We sell automated trucks to mid-sized factories and warehouses, and customers keep asking for a driverless pallet stacker that shuttles between stations and also serves a low rack. I'd like us to build one, about 100 a year. It must carry 1,400 kg on EUR pallets (1,200 x 800 x 144 mm, open underneath, entered from the short side), with the load's centre 600 mm from the fork heel. The forks should reach at least 2.6 m, and a full laden lift should take no more than 25 seconds. It runs indoors on flat concrete at 1 m/s or better, with the odd short 3 % ramp.

Doorways and lifts set the size: at most 2.4 m long in automatic running, 1 m wide and 2.5 m high with the forks down. Keep it under 1,600 kg empty, because some customers have upper floors. It runs on 24 V and has to last an 8-hour shift on one charge. Two-shift customers must be able to change the battery without a crane. It finds its way without wires in the floor, and anyone on the shop floor must be able to take it over and lead it by hand. It works among people, so plan for ISO 3691-4 and EN 1175.

Price: middle of the market. Cost matters, but a truck that stands still costs the customer more. We have the usual truck builder's shop, with machining, sawing, welding, sheet metal and painting. Outside we can get castings, forgings, gears, extrusions, mouldings, formed and printed plastics, circuit boards, hydraulics and any catalogue part.

**Design reasoning**

**1. Load cases**

The payload weighs 13.7 kN and acts 600 mm ahead of the fork heel. Laden, the truck may weigh 3,000 kg at the brief's limit; this one comes to 1,370 + 1,400 = 2,770 kg. The pallet's openings are 100 mm high, and everything that goes under the load must fit there.

**2. Put the load between the wheels**

- A counterbalanced truck has free forks. But in 2.4 m its body is only 1.25 m long. With the front axle 150 mm behind the heel, an even body balances the load at 1,400 x 750/475 = 2,210 kg, well over 1,600 kg.
- Support legs under the forks avoid that weight. They suit only pallets that are open underneath, which ours are.

The load rollers' bogies pivot 738 mm ahead of the heel and the drive wheel stands 668 mm behind it. The load's centre lies between them.

**3. Legs and forks that share one opening**

The forks are 180 mm wide and 560 mm over the outside. Lowered, their top is at 86 mm, which leaves 14 mm in the pallet. They are channels of 6 mm S235 that drop over the legs, with windows for the 85 mm rollers. Two 20 mm S355 spines stiffen each heel. Alone they would see 6,870 N x 600 mm / 19,440 mm³ = 212 MPa.

The legs are solid S355 bar, 120 x 50 mm. Each carries about 8.4 kN: half of the payload's 1,263 kg share and of an estimated 440 kg from the truck. At the cross plate's edge that gives 8,400 x 786 / 50,000 = 132 MPa. Two rollers on a rocking bogie share each leg's load over floor joints.

**4. A mast that passes the door**

The carriage's upper rollers sit 384 mm above the forks. A single-stage mast would therefore stand at least 2.98 m tall. Two stages close to 1.91 m. Two leaf chains double the motion, so a 1,422 mm ram stroke lifts the forks 2,844 mm.

- **Force:** 2 x (1,400 + about 140) + about 120 kg = 31.4 kN. Two 32 mm rods give 33.8 kN at 210 bar.
- **Speed:** 1,608 mm² x 75 mm/s = 7.2 l/min, from a 7.5 l/min pump. The forks rise at 150 mm/s.
- **Buckling:** a rod pinned over 1,447 mm holds 50 kN; it carries 16.9 kN.
- **Chains:** 7.6 kN each, against 44 kN breaking load.

One central ram would stand where the rear safety scanner needs to look out, so the rams go outside the uprights.

At full lift the mast's rollers stand 332 mm apart and carry about 15 kN each. A 75.4 x 27 mm roller then presses the S355 track with about 750 MPa. The tracks will bed in at first. Acetal pads in the roller stubs take the side loads.

**5. One wheel drives and steers**

Two driven wheels would need two traction motors, gearboxes and brakes. One steered wheel needs a single set and a small steering motor, and it follows a tiller's angle directly. It measures 230 x 75 mm and stands off centre, with a castor on the other side.

- **Traction:** a 1.5 kW motor turns at 2,400 rpm through 78/18 x 39/7 = 24.1 to 1, which gives 1.2 m/s and 130 Nm rated, 350 Nm peak. Rolling at an assumed 2 % needs 62 Nm; a 3 % ramp needs 156 Nm.
- **Steering:** 6 kN on the wheel x 0.6 friction x 25 mm is about 90 Nm. The gearmotor gives 180 Nm rated through its 6 to 1 ring gear.
- **Structure:** a four-point slewing bearing carries the wheel load into a 20 mm deck bolted to the bulkhead. The motor stays fixed above it, so its cables don't turn with the wheel.

**6. A battery that rolls out sideways**

Lead-acid suits the price, and its 330 kg fits the mass limit. The gantry stands over it, so it leaves through the side on six rollers. It is charged in place through the same window. A bulkhead, with glands for the upper cables and a foam strip under the lid, separates its gas from the contactors.

**7. Seeing people and finding the way**

Safety scanners stand at the nose and the mast foot, with a light barrier along each side. The navigation lidar sits on a gantry and scans at about 2.2 m, over people and most goods. A low lidar would lose its view behind every stacked pallet. The price is that the raised mast enters its view.

Each stop button acts through the safety controller on two contactors in series and on a relay that parts the brake and lowering-valve coils.

**8. Taking over by hand**

A sprung tiller parks upright, inside the truck's length, and folds down 80 degrees. Its swivel is raked 8 degrees so that the arm clears the hood at full lock. It only sends commands, so leading the truck takes little force.

**9. Cables and hoses**

The carriage's cable runs over its own pulley beside a chain and keeps its length. Power and signals climb inside the posts. One hose feeds a tee block under the battery; from there a hose and a pipe lead to each ram. Ways for leads with M12 plugs are at least 16 mm wide, or are split, so the plugs pass.

**Making, at 100 a year**

- Chassis, carriage, gantry and brackets: mostly laser- or plasma-cut plate, bent where needed, welded and powder coated. The legs are sawn from flat bar, and the ties beside them from box tube.
- Outer uprights: sawn channel. Inner uprights: I-sections milled from 100 x 68 mm bar, with tracks masked from paint.
- Pins, stubs and axles: turned. Spur and steering gears: hobbed.
- Bevel case: sand-cast iron with 2 degrees of draft, bored from two sides.
- Hood, lid and side covers: vacuum-formed ABS.
- Tiller shells: moulded PA6-GF30 with 3 mm walls. Equal halves need one tool for each pair.
- Cable pulley and nose cap: printed PA12.
- Bought: motors, brake, bevel set, bearings, rams, pump, chains, drive tyre, load rollers, castor, battery, controllers and sensors.

**Assembly and service**

1. Weld and coat the frames.
2. Fit bogies, castor and battery rollers.
3. Build the drive unit with its bracket and bolt it to the bulkhead.
4. Fit controllers, contactors and pump.
5. On the bench, fit the rams to the outer mast, lower in the inner mast, bring the carriage in from below and add the chains.
6. Bolt the mast to the chassis with ten M12 bolts.
7. Fit posts, battery, covers, hood and tiller.
8. Add the control box, its wired electronics plate and the lidar, then calibrate.

For service the hood comes off with four screws and the disconnect knob, once its display and key switch are unplugged. The control box opens on a hinged cover.

**Check against the brief**

- 1,400 kg at 600 mm: static strength met for forks and legs, 212 and 132 MPa against S355's 335 MPa or more, for the rods, 50 kN against 16.9, and for the chains, 5.8 times their load against the 5 of ISO 3691-1. Fatigue of the forks' and legs' welds has to be worked out. The rams' 8 % of spare force rests on estimated masses and leaves out friction; if they need over 210 bar, the rods must be thicker. The carriage, the mast's frame, track wear and stability at full lift are to be tested; the two legs' rollers stand only 380 mm apart. So that it can't tip over onto someone, the pump's controller stops each load at the height that a tilt test has proved for its weight, which may cost capacity at the top. If so, the brief's load is missed there: the truck needs low ballast, or the buyer must be asked. It weighs the load by the rams' pressure, with a sensor that isn't in the model yet, and takes the height from the mast's encoder; if the height fails, the forks can only go down. If the pressure fails, nothing notices slack chains any more, so the forks go down only while someone holds the tiller's lowering key. The truck can't be released before the tilt test has set these heights.
- EUR pallets: met, forks 180 mm wide and 86 mm high in openings of 227 x 100 mm.
- Low rack: the legs and rollers, 85 mm high, fit into pallets on the floor below; a bottom beam must clear them too.
- Fork height 2.6 m: met by the forks' travel, 2.93 m; with 1,400 kg on them, to be tested.
- Lift within 25 s: met by calculation, 19 s.
- Size: met, 2,125 x 874 x 2,253 mm of 2,400 x 1,000 x 2,500, the width over the stop buttons.
- Mass: met, 1,370 of 1,600 kg.
- 1 m/s: met, 1.2 m/s.
- 3 % ramp: torque met for short climbs only, above the rated 130 Nm; grip to be tested.
- 24 V: met. 8 hours: to be tested. 80 % of 9 kWh allows 0.9 kW on average; to work out the draw, we need the buyer's trips and lifts per hour.
- Battery change without a crane: met, with a roller stand alongside.
- Leading by hand: met. Only those who have the mode key can take the truck over, so each truck comes with a key for everyone on the shop floor; the order states how many.
- Navigation without floor wires: to be tested, above all with the mast raised.
- ISO 3691-4 and EN 1175: to be tested, also whether the lift limit is reliable enough: it rests on a single pressure sensor, and the height reaches it through the navigation computer. Its performance level must be calculated before release; if too low, it needs a second sensor and a direct height signal. The brake's 386 Nm would stop the laden truck in about 0.6 m if the tyre grips.
- Little standstill: not shown; the lives of bearings, gears and tracks are still to be calculated.
- Cost: not costed. The weak spot is the inner uprights, where 63 % of each bar becomes chips.

design.py (build123d, millimetres) builds the pieces and their assembly, and ends with product, the parts list, where each made piece names the folder of its shop programs. Part 1 of 6:

FILE: design.py
"""Autonomous support-leg stacker, 1,400 kg: x runs along the forks from their heel, the tiller end is at -x."""

import functools
from math import acos, atan2, cos, degrees, hypot, pi, radians, sin, tan

from build123d import *


SIDES = (1, -1)
UP, DOWN, FORE, AFT, PLUS_Y, MINUS_Y = (0, 0, 1), (0, 0, -1), (-1, 0, 0), (1, 0, 0), (0, 1, 0), (0, -1, 0)
CUT = Mode.SUBTRACT

# Threads: pitch and clearance hole
PITCH = {3: 0.5, 4: 0.7, 5: 0.8, 6: 1, 8: 1.25, 10: 1.5, 12: 1.75, 16: 2}
CLEAR = {3: 3.4, 4: 4.5, 5: 5.5, 6: 6.6, 8: 9, 10: 11, 12: 13.5, 16: 17.5}
PILOT = {5: 7, 10: 12.5}  # holes for the collars of DIN 929 weld nuts
EDGE_BREAK = 0.3  # chamfer on the open cut edges of pieces that are too large to tumble
TIGHT = 0.02  # interference of a roller bearing's ring or a bush, on the radius
PRESS_8, PRESS_6, IRON_8 = 7.96, 5.97, 7.98  # reamed under size for hardened dowel pins and bushes; less so in cast iron
SEAT_47 = 46.98 / 2  # N7 seat of the 6204, 6005 and 30204 bearings
TAPER_20, TAPER_35 = (20, 47, 15.25, 14, 12, 35.3), (35, 62, 18, 18, 14, 50)  # 30204 and 32007 to ISO 355: bore, outside, overall, cone, cup, the cup's small end
SENSOR_PITCH = 1  # M12 x 1 barrels to IEC 60947-5-2
PANEL_THREAD, PANEL_HOLE = 22, 22.5  # IEC 60947-5-1 mounting hole for buttons, locks and lamps
GLAND_THREAD, POWER_GLAND_THREAD, SPLIT_GLAND_THREAD, GLAND_PITCH, GLAND_HOLE = 20, 25, 32, 1.5, 20.5  # EN 62444
PLUG_WAY, PLUG_BORE = 19, 16  # hole and bore of a bush that passes an M12 plug to IEC 61076-2-101, 15 across

# Lift
LIFT, RAISED = 2844, 134  # fork travel; how far the inner mast stands out as drawn
STROKE, OVERTRAVEL = LIFT / 2, 5  # the carriage meets the mast head so far past its stroke

# Chassis
HALF, PANEL_T = 400, 8
PANEL_X, PANEL_Z = (-560, -144), (22, 870)
INSIDE = HALF - PANEL_T
WALL_T, BULKHEAD_X, REAR_WALL_X = 20, -520, -205
BED_Z, BED_ROLLER, BED_PITCH, BED_COUNT = 150, (30, 150), 138, 6  # the battery's roller bed
SPINDLE_D, SPINDLE_FLATS, SPINDLE_SCREWS, BED_WINDOW = 12, 6, (-88, 88), (156, 34)
FLOOR_Z, FLOOR_T = BED_Z - (BED_ROLLER[0] + SPINDLE_FLATS) / 2, 15
BATTERY_X, BATTERY_W, BATTERY_H, CELL = (-467, -257), 786, 630, (198, 65)  # side-change tray with twelve 3 PzS 375 cells to IEC 60254-2
WINDOW_X, WINDOW_Z, WINDOW_R = (BATTERY_X[0] - 3, BATTERY_X[1] + 3), (BED_Z - 14, 811), 20
WINDOW_PLATE_Z, WINDOW_PLATE_T = 715, 6  # a plate shuts the top of the +y window; the battery rolls out through the other
BED = [(sum(BATTERY_X) / 2, (k - (BED_COUNT - 1) / 2) * BED_PITCH) for k in range(BED_COUNT)]
BATTERY_PLAY, BATTERY_STOP_T, BATTERY_STOP_Z, LATCH_Y, LATCH_W, LATCH_T = 2, 10, (165, 700), -150, 40, 10
BATTERY_TOP, BULKHEAD_TOP, LID_SEAL = BED_Z + BATTERY_H, 898, (15, 9)  # the lid squeezes its foam strip by 30 %
POWER_WAYS, POST_WAYS = [(y, BATTERY_TOP + 12) for y in (250, 205)], [(270, 872), (-300, 876)]  # glands in the bulkhead
CROSS_X, CROSS_T = (REAR_WALL_X, -48), 20
LEG_Y, LEG_W, LEG_H, LEG_R, LEG_Z = 190, 120, 50, 3, 16
LEG_END, NOSE_ROOT, LEG_NOSE, NOSE_R, NOSE_H, TIP_T, TIP_TOP = 632, 798, 853, 30, 40, 12, 77
LEG_LAP, LAP_LAND = 160, 6  # the cheeks lie in rebates, with lands for their fillet welds
CROSS_Z = LEG_Z + LEG_H
MAST_FOOT = CROSS_Z + CROSS_T
OUTRIGGER_X, OUTRIGGER_W, OUTRIGGER_WALL, OUTRIGGER_R, OUTRIGGER_WAY = -104, 80, 6, 8, 320
BOGIE_X, BOGIE_Z, BOGIE_PITCH, BOGIE_T, BOGIE_GAP, BOGIE_PIN = 738, 40, 104, 10, 74, 16
ROLLER_D, ROLLER_W = 85, 68
CHEEK_Y, CHEEK_T, BOSS_L = 362, 6, 29  # side frames of the drive compartment
DECK_SLOPE, DECK_T, DECK_IN = 2, 4, 310
DECK = Plane((PANEL_X[0], 0, 906)).rotated((0, DECK_SLOPE, 0))
DECK_LUG, DECK_LUG_U, DECK_SCREW_Y = (24, 56, 12), (28.1, 343.3), (348, 376)
DECK_LUG_HOLES = [(0, y - sum(DECK_SCREW_Y) / 2) for y in DECK_SCREW_Y]
LID_T, LID_L, LID_HALF, LID_DISH, LID_HOLE, TROUGH_DEPTH = 3.7, 325, 336, 306, 6, 92
VENT, VENTS = (12, 115), [(u, y) for u in (80, 100, 120) for y in (-195, -65, 65, 195)]  # with the gap behind the lid and the windows, 350 cm2 of outlet to EN 62485-3
LID_SCREWS = [(u, s * 324) for u in (75, 310) for s in SIDES]
TEE_AT, TEE_WAY, LOOM_AT, LOOM_D, BEAM_WAY = (-20, 92), 40, (40, 60), 40, (378, 46)  # hose and cable ways under the battery

# Castor
CASTOR_AT, CASTOR_D, CASTOR_TRAIL, CASTOR_H, CASTOR_PLATE, SHIM_T, CASTOR_SHELF_T = (-630, 260), 125, 32, 160, (135, 110, 12), 3, 15
CASTOR_BOLTS = [(x, y) for x in (-52.5, 52.5) for y in (-40, 40)]

# Drive unit, about the steering axis
DRIVE_X, DRIVE_Y = -668, -215
WHEEL_D, WHEEL_W, RIM_D, WHEEL_PCD = 230, 75, 180, 72
AXLE_Z = WHEEL_D / 2
SPUR_M, SPUR_PINION, SPUR_WHEEL, BEVEL_PINION, BEVEL_WHEEL = 1.5, 18, 78, 7, 39
LAY_Y = SPUR_M * (SPUR_PINION + SPUR_WHEEL) / 2
CASE_FACE, CASE_BACK, CASE_DEPTH, CASE_R, CHAMBER_D, CHAMBER_DEPTH, COVER_PCD = 41, 63, 77, 80, 128, 55, 144
LAY_SEAT_Z, SPUR_Z, SPUR_FLOOR, RING_Z, RING_T = 182, 236, 10, 280, 22
CASE_BOLTS = [(s * x, y) for x, y in ((76, 58), (73, 92)) for s in SIDES]
CASE_DOWELS, DOWEL_L, DOWEL_DEPTH, SLIP_8, SLEW_BORE, PILOT_T = [(s * 75, 75) for s in SIDES], 70, 13, 8.02, 96, 4
BEARING_SHIM = 0.75  # behind each cup, chosen at assembly: they set the bevels' depth and backlash, and the bearings' preload
CONE_SINK = BEARING_SHIM + TAPER_20[2] - TAPER_20[3]
RING_BOLTS, RING_BOLT_DEPTH = [(-90, -30), (0, -95), (90, -30)], 22
CAM_R, CAM_T, CAM_EDGE, CAM_SPAN, SENSOR_GAP = (116, 138), 10, -50, 105, 1.5  # the cam's edge lies under the ring sensor when the wheel points straight ahead
RING_SENSOR_AT, *CAM_BOLTS = [tuple(sum(CAM_R) / 2 * f(radians(CAM_EDGE - back)) for f in (cos, sin)) for back in (0, 15, 90)]
STEER_M, STEER_RING, STEER_PINION, STEER_BACKLASH, STEER_ANGLE = 2.5, 114, 19, 0.15, 62
KEY_W, STEER_FACE, STEER_BORE, STEER_KEYWAY = 6, RING_T + 2, 19, 12.3  # keys to DIN 6885
SPUR_H, SPUR_FACE, SPUR_BORE, SPUR_KEYWAY, SPUR_BACKLASH, LAY_WAY = 35, 18, 20.02, 12.8, 0.1, 40
STEER_AT = tuple(STEER_M * (STEER_RING + STEER_PINION) / 2 * f(radians(STEER_ANGLE)) for f in (cos, sin))
SLEW_Z, SLEW_INNER_PCD, SLEW_OUTER_PCD, STEER_PCD = RING_Z + RING_T, 120, 190, 86
BRACKET_Z, BRACKET_T, BRACKET_BACK_T, GUSSET_T, BRACKET_Y = SLEW_Z + 37, 20, 15, 10, (-125, 211)
MOTOR_Z, MOTOR_H, BRAKE_PCD = BRACKET_Z + BRACKET_T, 220, 112
BRACKET_BOLTS = [(y, z) for y in (-90, 170) for z in (385, 460)]
MOTOR_PILOT, STEER_PILOT = 70, 58
SEAL_CORD, SEAL_GROOVE, PLUG_PITCH, OIL_PLUGS = 2, (133.4, 1.5), 1, [(0, -56), (-56, 0)]  # drain, and filler at the oil's level
SPLINE_M, SPLINE_TEETH, SPLINE_ANGLE, SPLINE_PLAY, SPLINE_Z = 0.8, 41, 25, 0.04, (51, 77)  # the crown wheel's involute spline
CROWN_SEAT_END, CROWN_END, RELIEF_D, RELIEF_R = 39, 81, 30.4, 2
AXLE_THREAD, AXLE_PITCH, AXLE_NUT, AXLE_SEAL = 30, 1.5, (44, 11), (40, 52, 7)

# Truck electrics and pump, on the bulkhead
HEAT_T = 8
CONTROLLERS = [(-240, 775), (-45, 775)]
STEER_CONTROL_AT, CONTACTORS, FUSE_AT, PUMP_AT = (82, 545), [(138, 800), (82, 800)], (325, POWER_WAYS[0][1] + 30), (255, 475)
BRANCH_AT, BRANCH_HOLES, BRANCH_WAYS = (96, 725), [(-36, 0), (36, 0)], {"key": -21, "gantry": -7, "brake": 7, "steering": 21}
RELAY_AT, RELAY_HOLES, RELAY_PORTS = (-105, 640), [(-41, 0), (41, 0)], {"in": -24, "valve": -8, "control": 8, "brake": 24}
BAR_SEAT, BAR_W, BAR_T, BAR_DROP, CONTACTOR_STUD, SWITCH_STUD = 58, 20, 5, 32, 18, 20  # the busbars lie BAR_SEAT off the heat plate
INTERFACE_AT, INTERFACE_HOLES = (85, 315), [(-62, 0), (62, 0)]
TRUCK_PORTS = {name: (24 * (k % 4) - 36, 24 * (k // 4) - 60) for k, name in enumerate((
    "front barrier 1", "front barrier 2", "rear barrier 1", "rear barrier 2", "mast switch", "lane scanner", "rear scanner", "swivel",
    "tiller", "front scanner", "supply", "CAN", "contactor 1", "contactor 2", "traction", "steering", "computer", "Ethernet", "charge", "relay", "trunk 1", "trunk 2"))}
SWITCH_H, SWITCH_HOLES, SWITCH_BRACKET_T, SWITCH_BRACKET_HOLES = 45, [(0, -22), (0, 22)], 5, [(-22, 886), (22, 886)]
CONTROLLER_HOLES = [(u, v) for u in (-82, 82) for v in (-64, 64)]
STEER_CONTROL_HOLES = [(-70, 100), (70, -100)]
CONTACTOR_HOLES, FUSE_HOLES, TEE_HOLES = [(0, -42), (0, 42)], [(0, -52), (0, 52)], [(-26, -16), (26, 16)]
TEE_SIZE, PORT_D, PORT_DEPTH = (80, 46, 42), 16.7, 13  # ports G3/8 to ISO 1179-1
TANK_SIZE = (170, 220, 180)  # 6 l inside; the rams take 2.3 l
PUMP_HOLES = [(u, v) for u in (-64, 64) for v in (-28, 28)]
HEAT_SCREWS = [(-240, 682), (-45, 682), (20, 415), (145, 415), (110, 690)]

# Mast, drawn lowered
PROFILE_W, PROFILE_WALL, OUTER_H, INNER_H = 100, 12, 50, 68
OUTER_X, OUTER_Y, HEAD_TOP, MAST_TOP = -120, 352, 1890, 1910
INNER_X, INNER_Y, INNER_FOOT, TRACK_FOOT = -95, 292, 92, 250
OUTER_BACK, INNER_BACK, INNER_TOE, INNER_WEB = OUTER_X - PROFILE_W / 2, INNER_X - PROFILE_W / 2, INNER_Y - INNER_H / 2, INNER_Y + PROFILE_WALL / 2
FLANGE_TOPS, WEB_CUT, WEB_CUT_R = (1755, 1833), (-125, 1830), 10  # the outer uprights' tops make room for the rollers and the head
ROLLER_POST, ROLLER_POST_Y, ROLLER_POST_FOOT = (25, 45), 351, 1700
GUIDE_D, GUIDE_BORE, GUIDE_W, SPIGOT_D = 75.4, 35, 27, 25
PAD_D, PAD_T, PAD_STEM, PAD_SHIM_T, PAD_PLAY = 34, 5, 12, 2, 0.2  # side pads; their shims of 0 to 4 take up the weldments' width and wear
LOW_ROLLER_Z, TOP_ROLLER_Z, CARRIAGE_ROLLER_Z = 126, 1880, (126, 470)  # the rated load presses the tracks with 750 MPa
TIE_T = 15
FOOT_BOLTS, WASHER_12 = [(s * 250, 135) for s in SIDES], (13, 24, 2.5)
LUG_AT, LUG_BOLTS = (325, 792), [(0, 36 * k - 54) for k in range(4)]  # class 8.8 at 80 N m, in line with the upright's flange so that the lug doesn't pry
WALL_BOLTS = [(s * LUG_AT[0], LUG_AT[1] + v) for s in SIDES for _, v in LUG_BOLTS]
CROSSBAR_X, CROSSBAR_Z, CROSSBAR_T, EYE_X = (-220, -165), 1695, 50, -187
HEAD_X, HEAD_T, HORN_X, HEAD_BOW = (-256, -196), 50, -124, 18  # the head's middle is set back from the sling over the lifting eye
HEAD_FOOT = HEAD_TOP - HEAD_T
RAM_Y, RAM_D, ROD_D, RAM_Z, RAM_L, SEAT_T = 377, 45, 32, 281, 1534, 25
STRAP_T, STRAP_PITCH, STRAPS, RAM_GUARD_Z = 3, 80, ((1740, 40), (1374, 116)), (135, 750)
RAM_GUARD_SCREWS = (RAM_GUARD_Z[0] + 60, RAM_GUARD_Z[1] - 60)
PIPE_D, PIPE_WALL, PIPE_SEAT, PIPE_Z, PIPE_R, PIPE_END = 10, 1.5, 25, 108, 25, -220
CHAIN_Y, SHEAVE_X, SHEAVE_Z, CHAIN_R, CHAIN_T, SHEAVE_GAP, SHEAVE_LUG_T = 202, -145, 1825, 38, 12, 30, 15
SHEAVE_SCREWS, SHEAVE_FLANGE_T = [(s * 19, 0) for s in SIDES], 4
PULLEY_AT, PULLEY_R, PULLEY_W, PULLEY_BRACKET_T, LOOP_D = (-140, -174, 1924), 46, 18, 8, 6
LOOP_AT, KEEPER_AT = (PULLEY_AT[0] - PULLEY_R, PULLEY_AT[1] + PULLEY_W / 2 + 0.5), (-PULLEY_R - 9, 0)  # the carriage cable's fixed end, and the screw that keeps it in the groove
GUARD_T, GUARD_HALF, GUARD_Z, GUARD_HOLE, GUARD_LUG_Z, GUARD_LUG_T = 4, 300, (725, 1790), 6, 1006, 12
GUARD_SCREWS = [(s * 285, z) for z in (GUARD_LUG_Z, CROSSBAR_Z + CROSSBAR_T / 2) for s in SIDES]
GUARD_FEET, GUARD_NOTCH = [(s * 200, 750) for s in SIDES], 60  # the guard laps the rear wall, and is notched for the crane's hook
GUARD_STANDOFF = REAR_WALL_X - CROSSBAR_X[0]
ENCODER_Y, ENCODER_HOLES, WIRE_X = 328, (-14, 14), CROSSBAR_X[0] - 10
MAST_SWITCH_AT, MAST_SWITCH_GAP = (278, 240), 2.5  # sees the inner upright until the forks are 0.3 m up

# Carriage and forks, drawn lowered; the forks enter a EUR pallet (EN 13698-1)
FORK_L, FORK_W, FORK_H, FORK_T, FORK_R, FORK_TOP, FORK_TAPER = 1150, 180, 60, 6, 7.5, 86, 1000
SPINE_T, PLATE_T, PLATE_HALF, PLATE_Z = 20, 40, 390, (18, 315)
SPINE_Y = FORK_W / 2 - FORK_T - SPINE_T / 2
BACKREST_HALF, BACKREST_TOP, BACKREST_T = 309, 506, 20
CARRIAGE_CHEEK_Y, CARRIAGE_CHEEK_T, ANCHOR_Z, ANCHOR_T = INNER_TOE - 3, 20, 150, 25
STUB_LAND = 30  # the cheek runs on so far past each roller's centre, and backs the stub's collar and weld all round
JUNCTION_AT, JUNCTION_HOLES, LOAD_SENSOR_Z = (-125, 205), [(-36, 0), (36, 0)], 112
LEAD_X, LEAD_POCKET, LEAD_POCKET_Z = -PLATE_T - 7, (20, 28), 104  # the fork sensors' leads keep close to the plate, and dive under it through pockets

# Covers
HOOD_T, HOOD_HALF, HOOD_X, APRON_X, HOOD_FOOT, HOOD_DRAFT = 4.2, 386, -562, -850, 262, 4
HOOD_TOP = Plane((HOOD_X, 0, 912)).rotated((0, -HOOD_DRAFT, 0))
RAKE = 8  # of the hood's ledge and the tiller's swivel, so that the tiller clears the hood at full lock
LEDGE = Plane((-845, 0, 322)).rotated((0, -RAKE, 0))
DASH_LEAN, BEZEL_T = 15, 5
DASH = Plane((-710, 0, 805), x_dir=MINUS_Y, z_dir=(-cos(radians(DASH_LEAN)), 0, sin(radians(DASH_LEAN))))
TOP_SCREWS, LEDGE_SCREWS = [(-42, s * 330) for s in SIDES], [(38, s * 124) for s in SIDES]
KNOB_AT, DISPLAY_AT, KEY_AT = (-44, -247), (-150, 0), (165, 8)
NOTCH_X, NOTCH_D, NOTCH_DEPTH = -832, 220, 80  # the hood is open to the front round the nose plate, and lifts off past the folded tiller
NOTCH = LEDGE.from_local_coords((NOTCH_X - LEDGE.origin.X, 0))
COVER_T, COVER_DEPTH, COVER_SCREWS = 2.7, 13.5, [(-620, 743), (-617, 170)]
SKIRT_T, SKIRT_X, SKIRT_Z, SKIRT_TOP, NOSE_Z, NOSE_T = 6, -860, 42, 270, 336, 6
SKIRT_KNEES, SKIRT_TURNS, SKIRT_BOLT_Z = (112, 300, 398), (9, 20), 101
NOSE_BOLTS, NOSE_WAY_Z = [(s * 32, 130) for s in SIDES], 284
RAIL_T, RAIL_X, RAIL_SCREW, BEAM_Z = 5, (-757, -70), (-215, 49), 56
BEAM_X = (RAIL_X[0] + 32, RAIL_X[1] - 32)

# Scanners
SCANNER_W, SCANNER_H, EAR_T = 102, 152, 4
REAR_SCANNER, FRONT_SCANNER, LANE_SCANNER = (-114, 0, 88), (SKIRT_X - 56, 0, 98), (-134, 128, 100)
SCANNER_HOLES = [(-38, 78), (-12, 78)]
NOSE_GUARD_Z, NOSE_GUARD_HALF, NOSE_GUARD_X = (56, 262), 69, -975
NOSE_GUARD_SCREWS = [(s * 87, z) for z in (80, 235) for s in SIDES]
CAP_SCREW, EARTH_SCREW = (SKIRT_X - 32, 254), (0, 62)

# Tiller; the yoke and the hinge are measured from the foot of the raked swivel
SWIVEL_X, HINGE_X, HINGE_Z, TILLER_LEAN, TILLER_DOWN = -775, -10, 187, 2, 80
SHELF_Z, SHELF_T, BEARER_T, HOUSING_H, HOUSING_PCD = 216, 10, 6, 102, 80
RAKED = Plane((SWIVEL_X, 0, SHELF_Z)).rotated((0, -RAKE, 0))
NOSE_EDGE = RAKED.to_local_coords(Vector(SKIRT_X + SKIRT_T, 0, NOSE_Z))
YOKE_Z, YOKE_T, YOKE_HALF, YOKE_CHEEK_T, YOKE_R, YOKE_PCD = 133, 12, 44, 8, 46, 36
YOKE_SCREWS, CAP_SCREWS, CAP_SEAT = (-20, 24), [(0, 30), (0, -30)], 3
CAP_WELL, CAP_BOSS, CAP_ROOT_R, CAP_SEAT_R = 8, 12.5, 1.1, 0.5  # a boss's root is rounded with half its wall
DETENT_AT, DETENT_HOLE, DETENT_BALL, PLUNGER_L, PLUNGER_STROKE = (-41, 0), 3, 4.5, 16, 1.5  # a ball plunger keeps the parked tiller straight
CLAMP_X, CLAMP_Z, CLAMP_SCREW_Y, CLAMP_FOOT_T, LEAD_LOOP = 28, 5.5, 12, 1.6, 105  # the tiller's lead is clamped on the yoke, and loops so far behind the hinge
MOULD_WALL, MOULD_DRAFT = 3, 3
HUB_D, HUB_L, HINGE_PIN, SPRING_R, SPRING_WIRE, SPRING_HOLE, SWIVEL_STOP_R = 64, 86, 20, 23, 4.5, 4.7, 32
CLIP_GROOVE, COLUMN_HEAD, COLUMN_TAIL, MAGNET_BORE, SWIVEL_SENSOR_HOLES = (23.9, 0.7, 2), 48, 22, 24, [(0, s * 26) for s in SIDES]  # groove to DIN 471
ARM_W, ARM_D, ARM_WALL, ARM_R, ARM_FOOT, ARM_TOP = 60, 40, 3, 9, 22, 540
ARM_WAY_Z, RIVET_HOLE = 70, 7
HEAD_SCREWS_V, HEAD_Z, HEAD_THICK, HEAD_SEAT, GRIP_T = (497, 527), (478, 714), (56, 35), 23, 26
STOP_R, STOP_T, STOP_CAM_T, STOP_FRONT, BUFFER = (36, 48), 12, 10, -36, (12, 8)  # cams on the hub land on two cradles and their buffers

# Gantry
SHEET_T, POST_Y, POST_NECK = 3, 392, 1530
POST_FRONT, POST_REAR = ((-452, 900), (-432, 1632)), ((-271, 900), (-305, 1632))
POST_INNER = [(352, 900), (300, POST_NECK), (200, 1605), (200, 1632)]
POST_MID, POST_FOOT_T, POST_CAP_T, POST_COVER_T, POST_TAB_T, POST_TAB_Z = -366, 12, 8, 2, 5, (1000, 1470)
POST_BOLTS, POST_WAY_Y, POST_WAY = (-55, 55), 372, (50, PLUG_WAY)  # the last plug passes beside the other cables
BOX_X, BOX_Z, BOX_HALF, BROW_X, BROW_Z, SCREEN_LEAN = (-450, -303), (1633, 1979), 394, -548, 1872, 19
BOX_SCREWS, BOX_WAY, BOX_WAY_D = [(-405, 365), (-405, 250), (-350, 365)], (-372, 305), 40
SIDE_LAMP_AT, SIDE_PLUG_AT = (-366, 1942), (-346, 1682)
STOP_AT, GLAND_Z, GLAND_Y = (-367, 1455), 1537, 350
POST_HOLES, END_SCREWS = [(STOP_AT[0] + u, 1598) for u in (-35, 0, 35)], [(-385, 1715), (-410, 1715)]
SCREEN = Plane((BROW_X, 0, BROW_Z), x_dir=MINUS_Y, z_dir=(-cos(radians(SCREEN_LEAN)), 0, -sin(radians(SCREEN_LEAN))))
SCREEN_V, SCREEN_SIZE, SCREEN_CUT, LOCK_V = -112, (280, 194), (240, 160), -229
SCREEN_HOLES = [(u, v) for u in (-130, 130) for v in (-70, 70)]
BADGE_Z, BADGE_T, BADGE_HOLES = 1925, 2, [(u, v) for u in (-98, 98) for v in (-21, 21)]
HINGE_Y, HINGE_HOLES, HINGE_RISE, LEAF_T = 290, [(x, y) for x in (-17, 17) for y in (-18, 18)], 6, 4
STRUT_FOOT, STRUT_HEAD, STRUT_EYE, STRUT_BLOCK_T, CAM_Z, KEEPER_T = (-445, 1665), (-500, 1900), 12, 20, 23, 10  # gas strut and lock
STRUT_Y, STRUT_SCREWS = BOX_HALF - SHEET_T - BOSS_L, [(STRUT_FOOT[0], y) for y in (369, 383)]
LIDAR_X, STAND_H, STAND_HALF, STAND_REACH, STAND_SHIELD, LEVEL_L = -366, 96, 72, 54, (106, 118), 50
STAND_SCREWS = [(x, s * 92) for x in (-40, 40) for s in SIDES]
LIDAR_HOLES = [(x, y) for x in (-40, 40) for y in (-40, 40)]
ANTENNA_AT, ROOF_GLAND_AT, SPOTS = (-365, -255), (-400, -130), [(-420, 110), (-385, -60)]
SPOT_WAYS = [(x, y - 30) for x, y in SPOTS]

# Inside the control box
MOUNT_T = 4
MOUNT_X = BOX_X[1] - SHEET_T - BOSS_L - MOUNT_T
MOUNT_BOLTS = [(s * 345, z) for z in (1700, 1925) for s in SIDES]
BOX_UNITS = {"Navigation computer": ((215, 1815), (190, 170, 62), ("screen", "supply", "switch", "safety", "board", "CAN")),  # place, size and keyed sockets
             "Safety controller": ((30, 1875), (135, 96, 90), ("computer", "trunk 1", "trunk 2", "height", "stop 1", "supply", "stop 2", "key")),
             "DC converter": ((-265, 1880), (100, 90, 45), ("out", "plus", "minus")),
             "Ethernet switch": ((-130, 1880), (110, 90, 40), ("lane", "computer", "supply", "lidar", "antenna")),
             "Supply terminals": ((20, 1745), (144, 60, 40), ("computer", "screen", "safety", "lidar", "switch", "antenna", "board", "in"))}
BOARD_AT, BOARD_SIZE, BOARD_T, STANDOFF_L = (-150, 1755), (130, 90), 1.6, 12
BOARD_HOLES, BOARD_HOLE = [(u, v) for u in (-60, 0, 60) for v in (-40, 40)], 3.2
BOARD_PORTS = {"supply": (46, 29), "side lamp 1": (-20, 29), "side lamp 2": (20, 29), "beacon": (-46, 29), "link": (0, 0),
               "forks": (44, -29), "spot 1": (-20, -29), "spot 2": (20, -29)}


# Sketch and feature helpers

def shape(*corners):
    """The face inside corners (x, y) or (x, y, radius)."""
    points, edges, ends = [Vector(c[0], c[1]) for c in corners], [], []
    for k, corner in enumerate(corners):
        p = points[k]
        back, on = (points[k - 1] - p).normalized(), (points[(k + 1) % len(points)] - p).normalized()
        radius, half = corner[2] if len(corner) > 2 else 0, acos(max(-1, min(1, back.dot(on)))) / 2
        ends.append((p + back * (radius / tan(half)), p + on * (radius / tan(half))))
        if radius:
            edges.append(Edge.make_three_point_arc(ends[k][0], p + (back + on).normalized() * (radius / sin(half) - radius), ends[k][1]))
    edges += [Edge.make_line(ends[k - 1][1], ends[k][0]) for k in range(len(ends)) if (ends[k - 1][1] - ends[k][0]).length > 1e-6]
    face = Face(Wire.combine(edges)[0])
    return face if face.normal_at().Z > 0 else -face


def outline(*corners, mode=Mode.ADD):
    add(shape(*corners), mode=mode)


def mirrored(*half):
    """The corners of an outline that is symmetric about its second axis."""
    return [*half, *((-c[0], *c[1:]) for c in half[::-1] if c[0])]


def rect(x0, x1, y0, y1, r=0, mode=Mode.ADD):
    outline((x0, y0, r), (x1, y0, r), (x1, y1, r), (x0, y1, r), mode=mode)


def holes(d, places, about=(0, 0)):
    with Locations(*shifted(places, about)):
        Circle(d / 2, mode=CUT)


def shifted(places, about):
    return [(about[0] + u, about[1] + v) for u, v in places]


def circle_of(pcd, count, start=0):
    return [(pcd / 2 * cos(radians(start + k * 360 / count)), pcd / 2 * sin(radians(start + k * 360 / count))) for k in range(count)]


def strip(t, r, *corners):
    """The section of a bent strip: its material lies left of the corners, r is the inside radius unless a corner has its own."""
    points, near, far = [Vector(c[0], c[1]) for c in corners], [], []
    ways = [(b - a).normalized() for a, b in zip(points, points[1:])]
    for k, p in enumerate(points):
        into, out = ways[max(k - 1, 0)], ways[min(k, len(ways) - 1)]
        q = p + Vector(0, 0, 1).cross(into + out) * (t / (1 + into.dot(out)))
        inner, turn = corners[k][2] if len(corners[k]) > 2 else r, into.cross(out).Z
        radii = (0, 0) if abs(turn) < 1e-9 else (inner + t, inner) if turn > 0 else (inner, inner + t)
        near.append((p.X, p.Y, radii[0]))
        far.append((q.X, q.Y, radii[1]))
    outline(*near, *far[::-1])


def fold(plane, a, b, angle, t, r):
    """Bends a sheet that lies on plane along a to b, up for a positive angle. Gives the plane of the flange, which grows to the left of that line."""
    a, b = plane.from_local_coords(a), plane.from_local_coords(b)
    along, up = (b - a).normalized(), plane.z_dir
    hinge = Axis(a + up * (r + t if angle > 0 else -r), along if angle > 0 else -along)
    revolve(Face(Wire.make_polygon([a, b, b + up * t, a + up * t])), hinge, abs(angle))
    turn = lambda v: v.rotate(Axis((0, 0, 0), hinge.direction), abs(angle))
    return Plane(hinge.position + turn(a - hinge.position), x_dir=along, z_dir=turn(up))


def block(x0, x1, y0, y1, z0, z1, r=0, mode=Mode.ADD):
    extrude(Pos(0, 0, z0) * shape((x0, y0, r), (x1, y0, r), (x1, y1, r), (x0, y1, r)), z1 - z0, dir=UP, mode=mode)


def rod(d, at, way, length, mode=Mode.ADD):
    add(Solid.make_cylinder(d / 2, length, Plane(at, z_dir=way)), mode=mode)


def bore(d, at, way, length):
    rod(d, at, way, length, CUT)


def tapped(d, at, way, depth):
    """A blind thread, with its tap drill three pitches deeper."""
    bore(d, at, way, depth)
    bore(round(d - PITCH[d], 2), at, way, depth + 3 * PITCH[d])


def countersunk(d, at, way, length):
    bore(CLEAR[d], at, way, length)
    add(Solid.make_cone(1.12 * d + 0.1, 0, 1.12 * d + 0.1, Plane(at, z_dir=way)), mode=CUT)


def edges_broken(blank, where=None):
    """A flat or bent plate with a chamfer along the cut edges of both its sides, but for round holes. where picks among the edges."""
    with BuildPart() as part:
        add(blank)
        beside, done, rims = {}, [], []
        for face in part.faces():
            for edge in face.edges():
                beside.setdefault(edge, []).append(face)
        for _ in SIDES:
            skin = [max((f for f in part.faces() if f not in done), key=lambda f: f.area)]
            for face in skin:  # a side runs on round each bend
                for edge, other in ((e, f) for e in face.edges() if not e.is_closed for f in beside[e] if f not in skin):
                    if face.normal_at(edge @ 0.5).dot(other.normal_at(edge @ 0.5)) > 0.99:
                        skin.append(other)
                    else:
                        rims.append(edge)
            done += skin
        chamfer(list(filter(where, rims)), EDGE_BREAK)
    return part.part


def turned(*corners, mode=Mode.ADD):
    """Revolves the corners (radius, z) about z."""
    revolve(Plane.XZ * shape(*corners), Axis.Z, mode=mode)


def sector(inner, outer, start, end):
    """A part of a ring between two angles."""
    at = lambda r, a: (r * cos(radians(a)), r * sin(radians(a)))
    arcs = [Edge.make_three_point_arc(at(r, start), at(r, (start + end) / 2), at(r, end)) for r in (inner, outer)]
    face = Face(Wire.combine(arcs + [Edge.make_line(at(inner, a), at(outer, a)) for a in (start, end)])[0])
    return face if face.normal_at().Z > 0 else -face


def teeth(module, count, backlash, angle=20, addendum=1, dedendum=1.25):
    """The section of an involute gear or spline, with a tooth on +x."""
    pitch = module * count / 2
    base, root, tip = pitch * cos(radians(angle)), pitch - dedendum * module, pitch + addendum * module
    involute = lambda r: tan(acos(min(base / r, 1))) - acos(min(base / r, 1))
    half = lambda r: (pi * module / 2 - backlash) / (2 * pitch) + involute(pitch) - involute(r)
    low, edges = max(base, root), []
    for k in range(count):
        at = lambda r, s, k=k: (r * cos(2 * pi * k / count + s * half(r)), r * sin(2 * pi * k / count + s * half(r)))
        for s in SIDES:
            edges.append(Edge.make_three_point_arc(at(low, s), at((low + tip) / 2, s), at(tip, s)))
            edges += [Edge.make_line(at(root, s), at(low, s))] if low > root else []
        edges += [Edge.make_line(at(tip, -1), at(tip, 1)), Edge.make_line(at(root, 1), at(root, -1, k + 1))]
    face = Face(Wire.combine(edges)[0])
    return face if face.normal_at().Z > 0 else -face


def meshed(direction, driver, follower):
    """How far a gear is turned to mesh with an unturned one, from which it lies in that direction."""
    return direction + 180 - 180 / follower + direction * driver / follower


def ease(value, start, end):
    t = min(max((value - start) / (end - start), 0), 1)
    return t ** 3 * (10 - 15 * t + 6 * t * t)


def spline_point(controls, t):
    """The point at t, from 0 to 1, of the uniform cubic spline that runs from the first control point to the last."""
    points = [controls[0] * 2 - controls[1], *controls, controls[-1] * 2 - controls[-2]]
    k = min(max(int(t * (len(controls) - 1)), 0), len(controls) - 2)
    f = t * (len(controls) - 1) - k
    weights = ((1 - f) ** 3, 3 * f ** 3 - 6 * f * f + 4, -3 * f ** 3 + 3 * f * f + 3 * f + 1, f ** 3)
    return sum((p * (w / 6) for p, w in zip(points[k:], weights)), Vector())


def formed_section(surface, y, wall, count):
    """Points across a formed sheet at y, wall behind its face. surface(y, t) gives the face."""
    points, shift = [], 0
    for k in range(count + 1):
        t = k / count
        for _ in range(4 if wall else 0):
            normal = (surface(y - shift + 0.05, t) - surface(y - shift - 0.05, t)).cross(surface(y - shift, t + 1e-4) - surface(y - shift, t - 1e-4)).normalized()
            shift = normal.Y * wall
        p = surface(y - shift, t) + normal * wall if wall else surface(y, t)
        points.append(Vector(p.X, y, p.Z))
    return points


def spline_run(points, strips):
    """A smooth curve through the points, as so many edges."""
    span, last = (len(points) - 1) // strips, len(points) - 1
    way = lambda k: (points[min(k + 1, last)] - points[max(k - 1, 0)]) / (2 if 0 < k < last else 1)
    return [Edge.make_spline(points[k:k + span + 1], [way(k), way(k + span)], parameters=list(range(span + 1)), scale=False) for k in range(0, last, span)]


def formed_sheet(surface, rows, wall, count, strips):
    """A sheet of even thickness, lofted through its sections at the rows."""
    sections, edge = [], Vector(surface(0, 0).X, 0, 0)
    for y in rows:
        face, back = ([p - edge for p in formed_section(surface, y, w, count)] for w in (0, wall))
        sections.append(Wire([*spline_run(face, strips), Edge.make_line(face[-1], back[-1]), *spline_run(back[::-1], strips), Edge.make_line(back[0], face[0])]))
    return Pos(edge) * Solid.make_loft(sections)


def on_line(line, z):
    """The first coordinate of the line through two points, at height z."""
    (a, za), (b, zb) = line[:2]
    return a + (b - a) * (z - za) / (zb - za)


def side(y):
    return Plane.XZ.offset(-y)


def across(x):
    return Plane.YZ.offset(x)


def level(z):
    return Plane.XY.offset(z)


# Chassis

def side_panel_blank():
    with BuildPart() as part:
        with BuildSketch():
            rect(*PANEL_X, *PANEL_Z, 3)
            rect(*WINDOW_X, *WINDOW_Z, WINDOW_R, CUT)
            holes(8, [RAIL_SCREW, (-474, 92), (-175, 716), (-540, 750)])  # the rail's screw and three spare fixing points
        extrude(amount=PANEL_T)
    return part.part


def make_side_panel():
    return edges_broken(side_panel_blank())


def make_window_plate():
    """Welded into the top of the +y window; the battery rolls up against it."""
    with BuildPart() as part:
        with BuildSketch():
            outline(*((x, WINDOW_PLATE_Z) for x in WINDOW_X), *((x, WINDOW_Z[1], WINDOW_R) for x in WINDOW_X[::-1]))
        extrude(amount=WINDOW_PLATE_T)
    return part.part


def bulkhead_blank():
    """It shuts the battery's room off from the contactors and fuses."""
    with BuildPart() as part:
        with BuildSketch():
            outline(*mirrored((INSIDE, PANEL_Z[0]), (INSIDE, BULKHEAD_TOP - 8), (INSIDE - 8, BULKHEAD_TOP)))
            holes(8, HEAT_SCREWS + shifted(PUMP_HOLES, PUMP_AT))
            holes(6, shifted(TEE_HOLES, TEE_AT) + shifted(SWITCH_BRACKET_HOLES, (KNOB_AT[1], 0)))
            holes(5, shifted(INTERFACE_HOLES, INTERFACE_AT) + shifted(FUSE_HOLES, FUSE_AT) + shifted(RELAY_HOLES, RELAY_AT))
            holes(POWER_GLAND_THREAD, POWER_WAYS)
            holes(SPLIT_GLAND_THREAD, POST_WAYS[:1])
            holes(GLAND_THREAD, POST_WAYS[1:])
            holes(TEE_WAY, [TEE_AT])
            holes(LOOM_D, [LOOM_AT])
            holes(PLUG_WAY, [(s * BEAM_WAY[0], BEAM_WAY[1]) for s in SIDES])
        extrude(amount=WALL_T)
        for y, z in BRACKET_BOLTS:
            countersunk(12, (DRIVE_Y + y, z, WALL_T), DOWN, WALL_T)
    return part.part


def make_bulkhead():
    return edges_broken(bulkhead_blank())


def rear_wall_blank():
    with BuildPart() as part:
        with BuildSketch():
            outline(*mirrored((362, MAST_FOOT), (362, PIPE_Z + 14, 8), (INSIDE, PIPE_Z + 14), (INSIDE, 878), (384, 886), (300, 886), (215, 792, 40)))
            rect(-335, 335, 185, 640, 20, CUT)
            holes(12, FOOT_BOLTS)
            holes(CLEAR[12], WALL_BOLTS)
        extrude(amount=WALL_T)
        for y, z in GUARD_FEET:
            tapped(5, (y, z, 0), UP, 12)
    return part.part


def make_rear_wall():
    return edges_broken(rear_wall_blank())


def make_battery_floor():
    """The rollers hang in its windows, which also drain it."""
    with BuildPart() as part:
        with BuildSketch():
            rect(BULKHEAD_X + WALL_T, REAR_WALL_X - 20, -INSIDE, INSIDE)
            with Locations(*BED):
                RectangleRounded(*BED_WINDOW, 6, mode=CUT)
            holes(5, [(x + u, y) for x, y in BED for u in SPINDLE_SCREWS])
        extrude(amount=FLOOR_T)
    return part.part


def make_bed_roller():
    r, w, seat = BED_ROLLER[0] / 2, BED_ROLLER[1] / 2, SPINDLE_D / 2 + 0.05
    with BuildPart() as part:
        turned((seat, -w), (r, -w, 1), (r, w, 1), (seat, w))
    return part.part


def make_bed_spindle():
    """Its flat ends are screwed on the floor."""
    r, w, end = SPINDLE_D / 2, BED_ROLLER[1] / 2 + 0.1, SPINDLE_SCREWS[1] + 8
    half = [(r, w), (r + 3, w), (r + 3, w + 1.5), (r, w + 1.5), (r, end), (0, end)]
    with BuildPart() as part:
        turned(*((a, -z) for a, z in half[::-1]), *half)
        for z, way in zip(SPINDLE_SCREWS, (-1, 1)):
            bore(CLEAR[5], (0, -r, z), PLUS_Y, SPINDLE_D)
            for s in SIDES:
                block(-r, r, *sorted((s * SPINDLE_FLATS / 2, s * SPINDLE_D)), *sorted((way * (w + 2.5), way * end)), mode=CUT)
    return part.part


BATTERY_STOP_W = BATTERY_X[0] - BATTERY_PLAY - BULKHEAD_X - WALL_T


def make_battery_stop():
    """Guides a long side of the tray from one window to the other, with a lead-in at each end."""
    w = BATTERY_STOP_W / 2
    with BuildPart() as part:
        with BuildSketch():
            outline(*((x, y) for y, x in mirrored((INSIDE, -w), (INSIDE, w - 5), (INSIDE - 30, w))))
        extrude(amount=BATTERY_STOP_T)
    return part.part


def make_battery_latch():
    """Screwed on a lug of the bulkhead; its tongue lies in a notch of the tray's rim."""
    lug, rim = DECK_LUG[0] / 2, BATTERY_X[0] - BULKHEAD_X - WALL_T - DECK_LUG[0] / 2
    with BuildPart() as part:
        with BuildSketch():
            outline(*((x, y, r) for y, x, r in mirrored((DECK_LUG[1] / 2 + 2, 1 - lug, 3), (DECK_LUG[1] / 2 + 2, lug + 4, 3), (LATCH_W / 2, lug + 4, 2), (LATCH_W / 2, rim + 12, 4))))
            holes(CLEAR[8], DECK_LUG_HOLES)
        extrude(amount=LATCH_T)
    return part.part


def make_lid_seal():
    with BuildPart() as part:
        block(-LID_SEAL[0] / 2, LID_SEAL[0] / 2, 1 - DECK_IN, DECK_IN - 1, 0, LID_SEAL[1])
    return part.part


def cross_plate_blank():
    with BuildPart() as part:
        with BuildSketch():
            outline(*((x, y, r) for y, x, r in mirrored((INSIDE, CROSS_X[0], 0), (INSIDE, -75, 15), (280, CROSS_X[1], 100))))
        extrude(amount=CROSS_T)
    return part.part


def make_cross_plate():
    return edges_broken(cross_plate_blank())


def box_tube(w, h, wall, r):
    with BuildSketch() as section:
        RectangleRounded(w, h, r)
        RectangleRounded(w - 2 * wall, h - 2 * wall, r - wall, mode=CUT)
    return section.sketch


def make_leg():
    length = LEG_END - BULKHEAD_X - WALL_T
    with BuildPart() as part:
        with BuildSketch():
            RectangleRounded(LEG_W, LEG_H, LEG_R)
        extrude(amount=length)
        for s in SIDES:
            block(*sorted((s * (LEG_W / 2 - TIP_T), s * LEG_W)), -LEG_H, LEG_H, length - LEG_LAP, length, mode=CUT)
        tip = part.edges().filter_by_position(Axis.Z, length - LEG_LAP - 1, length + 1)
        roots = tip.filter_by(Axis.Y).group_by(Axis.Z)[0].sort_by(Axis.X)[1:-1]
        chamfer(tip - roots + part.edges().group_by(Axis.Z)[0], EDGE_BREAK)
    return part.part


def make_outrigger():
    with BuildPart() as part:
        extrude(box_tube(OUTRIGGER_W, LEG_H, OUTRIGGER_WALL, OUTRIGGER_R), HALF - LEG_Y - LEG_W / 2)
        bore(PLUG_WAY, (-OUTRIGGER_W / 2, 0, OUTRIGGER_WAY - LEG_Y - LEG_W / 2), AFT, OUTRIGGER_WALL)  # light barrier's lead
    return part.part


def make_leg_tie():
    with BuildPart() as part:
        extrude(box_tube(OUTRIGGER_W, LEG_H, OUTRIGGER_WALL, OUTRIGGER_R), 2 * LEG_Y - LEG_W)
    return part.part


def leg_cheek_blank():
    """Side of a leg's tip, about the bogie's pin."""
    root, end, low, high = LEG_END - LEG_LAP - BOGIE_X, NOSE_ROOT - BOGIE_X, LEG_Z + LAP_LAND, CROSS_Z - LAP_LAND
    with BuildPart() as part:
        with BuildSketch():
            outline((root, low), (-135, low, 60), (-30, 14, 60), (22, 14, 40), (end, TIP_TOP - NOSE_H), (end, TIP_TOP), (-70, TIP_TOP, 30), (-140, high, 60), (root, high))
            holes(BOGIE_PIN, [(0, BOGIE_Z)])
        extrude(amount=TIP_T)
    return part.part


def make_leg_cheek():
    return edges_broken(leg_cheek_blank())


def make_leg_nose():
    """Flat bar, bent round the load rollers."""
    half, reach = LEG_W / 2, LEG_NOSE - NOSE_ROOT
    with BuildPart() as part:
        with BuildSketch():
            strip(TIP_T, NOSE_R, (0, -half), (reach, -half), (reach, half), (0, half))
        extrude(amount=NOSE_H / 2, both=True)
    return part.part


def make_bogie_plate():
    rise = ROLLER_D / 2 - BOGIE_Z
    with BuildPart() as part:
        with BuildSketch():
            outline(*mirrored((18, -21, 30), (BOGIE_PITCH / 2 + 19, rise - 16, 14), (BOGIE_PITCH / 2 + 19, rise + 19, 14)))
            holes(16, [(s * BOGIE_PITCH / 2, rise) for s in SIDES])
            holes(BOGIE_PIN, [(0, 0)])
        extrude(amount=BOGIE_T)
    return part.part


def make_bogie_pin():
    r, end = BOGIE_PIN / 2 - 0.05, LEG_W / 2
    with BuildPart() as part:
        turned((0, -end), (r - 1, -end), (r, 1 - end), (r, end - 1), (r - 1, end), (0, end))
        for s in SIDES:
            tapped(8, (0, 0, s * end), (0, 0, -s), 17)
    return part.part


def make_roller_axle():
    seat, stub, mid, end = 10, 8.02, BOGIE_GAP / 2, BOGIE_GAP / 2 + BOGIE_T - 0.5
    half = [(seat, mid - 0.5), (seat - 0.5, mid), (stub, mid), (stub, end - 1), (stub - 0.6, end), (0, end)]
    with BuildPart() as part:
        turned(*((r, -z) for r, z in half[::-1]), *half)
    return part.part


def make_load_roller():
    r, w = ROLLER_D / 2, ROLLER_W / 2
    with BuildPart() as part:
        turned((SEAT_47, -w), (r, -w, 4), (r, w, 4), (SEAT_47, w), (SEAT_47, w - 14), (20, w - 14), (20, 14 - w), (SEAT_47, 14 - w))
    return part.part


def make_castor_shelf():
    with BuildPart() as part:
        with BuildSketch():
            outline((BULKHEAD_X, 170), (BULKHEAD_X, CHEEK_Y), (-710, CHEEK_Y), (-710, 190, 20))
            holes(10, CASTOR_BOLTS, CASTOR_AT)
        extrude(amount=CASTOR_SHELF_T)
    return part.part


def castor_pad(t):
    with BuildPart() as part:
        with BuildSketch():
            RectangleRounded(*CASTOR_PLATE[:2], 10)
            holes(CLEAR[10], CASTOR_BOLTS)
        extrude(amount=t)
    return part.part


def make_castor_shim():
    """Taken out as the drive tyre wears."""
    return castor_pad(SHIM_T)


def make_castor_plate():
    under = CASTOR_H - CASTOR_PLATE[2]
    with BuildPart() as part:
        add(Pos(0, 0, under) * castor_pad(CASTOR_PLATE[2]))
        turned((0, 132), (22, 132), (22, 137), (15, 137), (15, under), (0, under))
    return part.part


def make_castor_fork():
    with BuildPart() as part:
        with BuildSketch(Plane.XZ):
            outline((-38, 140), (-30, 110), (CASTOR_TRAIL - 8, 42, 14), (CASTOR_TRAIL + 22, 52, 14), (38, 140))
        extrude(amount=32, both=True)
        block(-60, 70, -26, 26, 0, 128, mode=CUT)
        rod(84, (0, 0, 128), UP, CASTOR_H - 140.05)
        turned((0, 131.9), (22.1, 131.9), (22.1, 137.05), (15.05, 137.05), (15.05, CASTOR_H), (0, CASTOR_H), mode=CUT)
        rod(15, (CASTOR_TRAIL, -34, CASTOR_D / 2), PLUS_Y, 68)
    return part.part


def make_castor_wheel():
    r = CASTOR_D / 2
    with BuildPart() as part:
        turned((7.55, -25.8), (20, -25.8), (24, -18), (44, -18), (46, -25), (r, -25, 5), (r, 25, 5), (46, 25), (44, 18), (24, 18), (20, 25.8), (7.55, 25.8))
    return part.part


def skirt_plan():
    """The skirt's outer corners on the +y side, from the middle outward, with their inside radii."""
    x, corners = SKIRT_X, []
    for y, before, turn, radius in zip(SKIRT_KNEES, (SKIRT_KNEES[0], *SKIRT_KNEES), (0, *SKIRT_TURNS), (114, 294, 49)):
        x += (y - before) * tan(radians(turn))
        corners.append((x, y, radius))
    return [*corners, (-747, SKIRT_KNEES[-1])]


def skirt_seat(s=1):
    """The flat of the skirt's corner where its bolt sits: z points outward."""
    y = 346
    x = on_line([c[:2] for c in skirt_plan()[1:3]], y)
    return Plane((x, s * y, SKIRT_BOLT_Z), z_dir=(-cos(radians(SKIRT_TURNS[1])), s * sin(radians(SKIRT_TURNS[1])), 0))

def make_chassis_cheek():
    """Side frame of the drive compartment; its toe carries the skirt. Symmetric about its height."""
    seat, outer = skirt_seat().offset(-SKIRT_T), CHEEK_Y + CHEEK_T
    toe = lambda y: (seat.origin.X + (y - seat.origin.Y) * tan(radians(SKIRT_TURNS[1])), y)
    with BuildPart() as part:
        with BuildSketch():
            strip(CHEEK_T, 8, (BULKHEAD_X, outer), toe(outer), toe(326))
        extrude(amount=90, both=True)
        for s in SIDES:
            bore(PILOT[10], (seat.origin.X, seat.origin.Y, s * 29), -seat.z_dir, CHEEK_T)
    return part.part


def make_cover_bracket():
    """Carries the hood's top and the side cover, on the +y side."""
    top, r = HOOD_TOP.offset(-HOOD_T - CHEEK_T - 8), 8
    ends = [top.from_local_coords((u, 0)) for u in (-64, -20)]
    a, b = [(p.X, p.Z) for p in ends]
    with BuildPart() as part:
        with BuildSketch(side(CHEEK_Y + CHEEK_T)):
            outline((BULKHEAD_X, 715), (BULKHEAD_X, 860), (b[0], 860), b, a, (-645, 790), (-645, 715, 15))
        extrude(amount=CHEEK_T)
        with BuildSketch(fold(side(CHEEK_Y + CHEEK_T), a, b, 90, CHEEK_T, r)):
            outline((0, 0), (44, 0), (44, 38, 8), (0, 38, 8))
        extrude(amount=CHEEK_T)
        bore(6, HOOD_TOP.from_local_coords(TOP_SCREWS[0]), -HOOD_TOP.z_dir, 20)
    return part.part


def make_cover_bracket_mirrored():
    return mirror(make_cover_bracket(), Plane.XZ)


def make_boss():
    with BuildPart() as part:
        turned((4, 0), (9.5, 0), (10, 0.5), (10, BOSS_L - 0.5), (9.5, BOSS_L), (4, BOSS_L))
    return part.part


def make_deck_lug():
    with BuildPart() as part:
        with BuildSketch():
            Rectangle(*DECK_LUG[:2])
            holes(8, DECK_LUG_HOLES)
        extrude(amount=DECK_LUG[2])
    return part.part


POST_U = DECK.to_local_coords(Vector(POST_MID, 0, 900)).X


def deck_rail_blank():
    """The rounded top of the +y side panel, on the deck's plane."""
    r, length = 6, PANEL_X[1] - PANEL_X[0]
    edge, base = HALF - r - DECK_T, level(-DECK_T)
    drop = lambda u: DECK.from_local_coords((u, 0)).Z - PANEL_Z[1] - 1 - r - DECK_T
    with BuildPart() as part:
        with BuildSketch(base):
            outline((0, DECK_IN, 5), (368, DECK_IN, 5), (368, 358, 5), (length, 358), (length, edge), (0, edge))
            holes(CLEAR[8], [(u, y) for u in DECK_LUG_U for y in DECK_SCREW_Y])
            holes(CLEAR[10], [(POST_U + u, POST_WAY_Y) for u in POST_BOLTS])
            with Locations((POST_U, POST_WAY_Y)):
                SlotOverall(*POST_WAY, mode=CUT)
            holes(PILOT[5], LID_SCREWS[::2])
        extrude(amount=DECK_T)
        with BuildSketch(fold(base, (0, edge), (length, edge), -90, DECK_T, r)):
            outline((0, 0), (length, 0), (length, drop(length)), (0, drop(0)))
        extrude(amount=DECK_T)
    return part.part


def make_deck_rail():
    return edges_broken(deck_rail_blank())


def make_deck_rail_mirrored():
    return mirror(make_deck_rail(), Plane.XZ)


def make_battery():
    x, y, cells, upward = (BATTERY_X[1] - BATTERY_X[0]) / 2, BATTERY_W / 2, BATTERY_H - 35, (Align.CENTER, Align.CENTER, Align.MIN)
    with BuildPart() as part:
        block(-x, x, -y, y, 0, BATTERY_H, 4)
        block(5 - x, x - 5, 3 - y, y - 3, cells, BATTERY_H, mode=CUT)
        block(-x, 5 - x, LATCH_Y - LATCH_W / 2 - 1, LATCH_Y + LATCH_W / 2 + 1, BATTERY_H - LATCH_T - 1, BATTERY_H, mode=CUT)
        with Locations((0, 0, cells)):
            with GridLocations(1, CELL[1], 1, 12):  # twelve cells with their filler caps
                Box(CELL[0], CELL[1] - 1, 8, align=upward)
                Cylinder(18, 26, align=upward)
            with GridLocations(130, CELL[1], 2, 11):  # cell links
                Box(18, 45, 22, align=upward)
        block(-48, 48, -50, 100, cells, BATTERY_H + 28, 5)  # DIN 43589 plug, 320 A, with pilot contacts
        block(-34, 34, 7 - y, 75 - y, cells, BATTERY_H + 28, 5)  # charging socket and filling coupling, reached through the side window
    return part.part


def side_rail_blank():
    front, rear = RAIL_X
    hook = COVER_SCREWS[1]
    with BuildPart() as part:
        with BuildSketch():
            outline((front, 19, 4), (-155, 18), (-150, 12), (rear, 12, 4), (rear, 100, 4), (-150, 100, 6), (-155, 80, 5), (-676, 80, 10), (-676, 121, 10), (-655, 144, 10),
                    (-588, 144, 8), (-588, 189, 8), (-699, 189, 10), (front, 152, 6))
            with Locations((-414, 51)):
                SlotOverall(296, 32, mode=CUT)
            with Locations((hook[0], hook[1] + 20)):  # open at the top, for the side cover's screw
                SlotCenterToCenter(40, CLEAR[8], rotation=90, mode=CUT)
            holes(CLEAR[8], [RAIL_SCREW])
            holes(PLUG_WAY, [(x, BEAM_WAY[1]) for x in BEAM_X])
        extrude(amount=RAIL_T)
    return part.part


def make_side_rail():
    return edges_broken(side_rail_blank())


def barrier_guard(length, height, hole_heights):
    """An angle over a light barrier: its short leg stands on the rail."""
    with BuildPart() as part:
        with BuildSketch():
            strip(SHEET_T, 3, (length, 25), (0, 25), (0, 0))
        extrude(amount=height / 2, both=True)
        for z in hole_heights:
            bore(CLEAR[3], (32, 25, z), MINUS_Y, SHEET_T)
    return part.part


def make_front_barrier_guard():
    with BuildPart() as part:
        add(barrier_guard(58, 132, (-42, -16, 16, 42)))
        with BuildSketch(Plane.XZ):
            with Locations(*((22, s * 29) for s in SIDES)):  # a slot at each end, so that one piece serves both sides
                SlotOverall(22, 9)
        extrude(amount=-25, mode=CUT)
    return part.part


def make_rear_barrier_guard():
    return barrier_guard(78, 88, (-13, 13))


def make_light_barrier():
    with BuildPart() as part:
        block(-10, 20, 9, 22, -24, 24, 2)
        for z in (-13, 13):
            bore(3, (0, 22, z), MINUS_Y, 8)
    return part.part


# Drive unit, about the steering axis

def make_drive_deck():
    back = BULKHEAD_X - DRIVE_X
    with BuildPart() as part:
        with BuildSketch():
            outline((back, BRACKET_Y[0]), (back, BRACKET_Y[1]), (24, BRACKET_Y[1], 15), (10, 112, 20), (-58, 104, 90), (-110, 42, 90), (-110, BRACKET_Y[0], 100))
            holes(MOTOR_PILOT, [(0, 0)])
            holes(CLEAR[8], circle_of(SLEW_OUTER_PCD, 6, 30))
            holes(STEER_PILOT, [STEER_AT])
            holes(6, circle_of(STEER_PCD, 4, STEER_ANGLE + 45), STEER_AT)
            holes(12, [RING_SENSOR_AT])
        extrude(amount=BRACKET_T)
    return part.part


def make_drive_back():
    with BuildPart() as part:
        with BuildSketch():
            outline((BRACKET_Y[0], MOTOR_Z), (BRACKET_Y[1], MOTOR_Z), (BRACKET_Y[1], 490, 8), (BRACKET_Y[0], 490, 8))
            holes(12, BRACKET_BOLTS)
        extrude(amount=BRACKET_BACK_T)
    return part.part


def make_drive_gusset():
    with BuildPart() as part:
        with BuildSketch():
            outline((0, 0), (0, 120), (-14, 120), (-40, 45, 70), (-90, 14), (-90, 0))
        extrude(amount=GUSSET_T)
    return part.part


def make_slewing_inner():
    with BuildPart() as part:
        turned((SLEW_BORE / 2, 0), (76, 0), (76, 19), (80, 23), (76, 27), (76, 32), (SLEW_BORE / 2, 32))
        for x, y in circle_of(SLEW_INNER_PCD, 6):
            bore(CLEAR[8], (x, y, 0), UP, 32)
            bore(14, (x, y, 23), UP, 9)
    return part.part
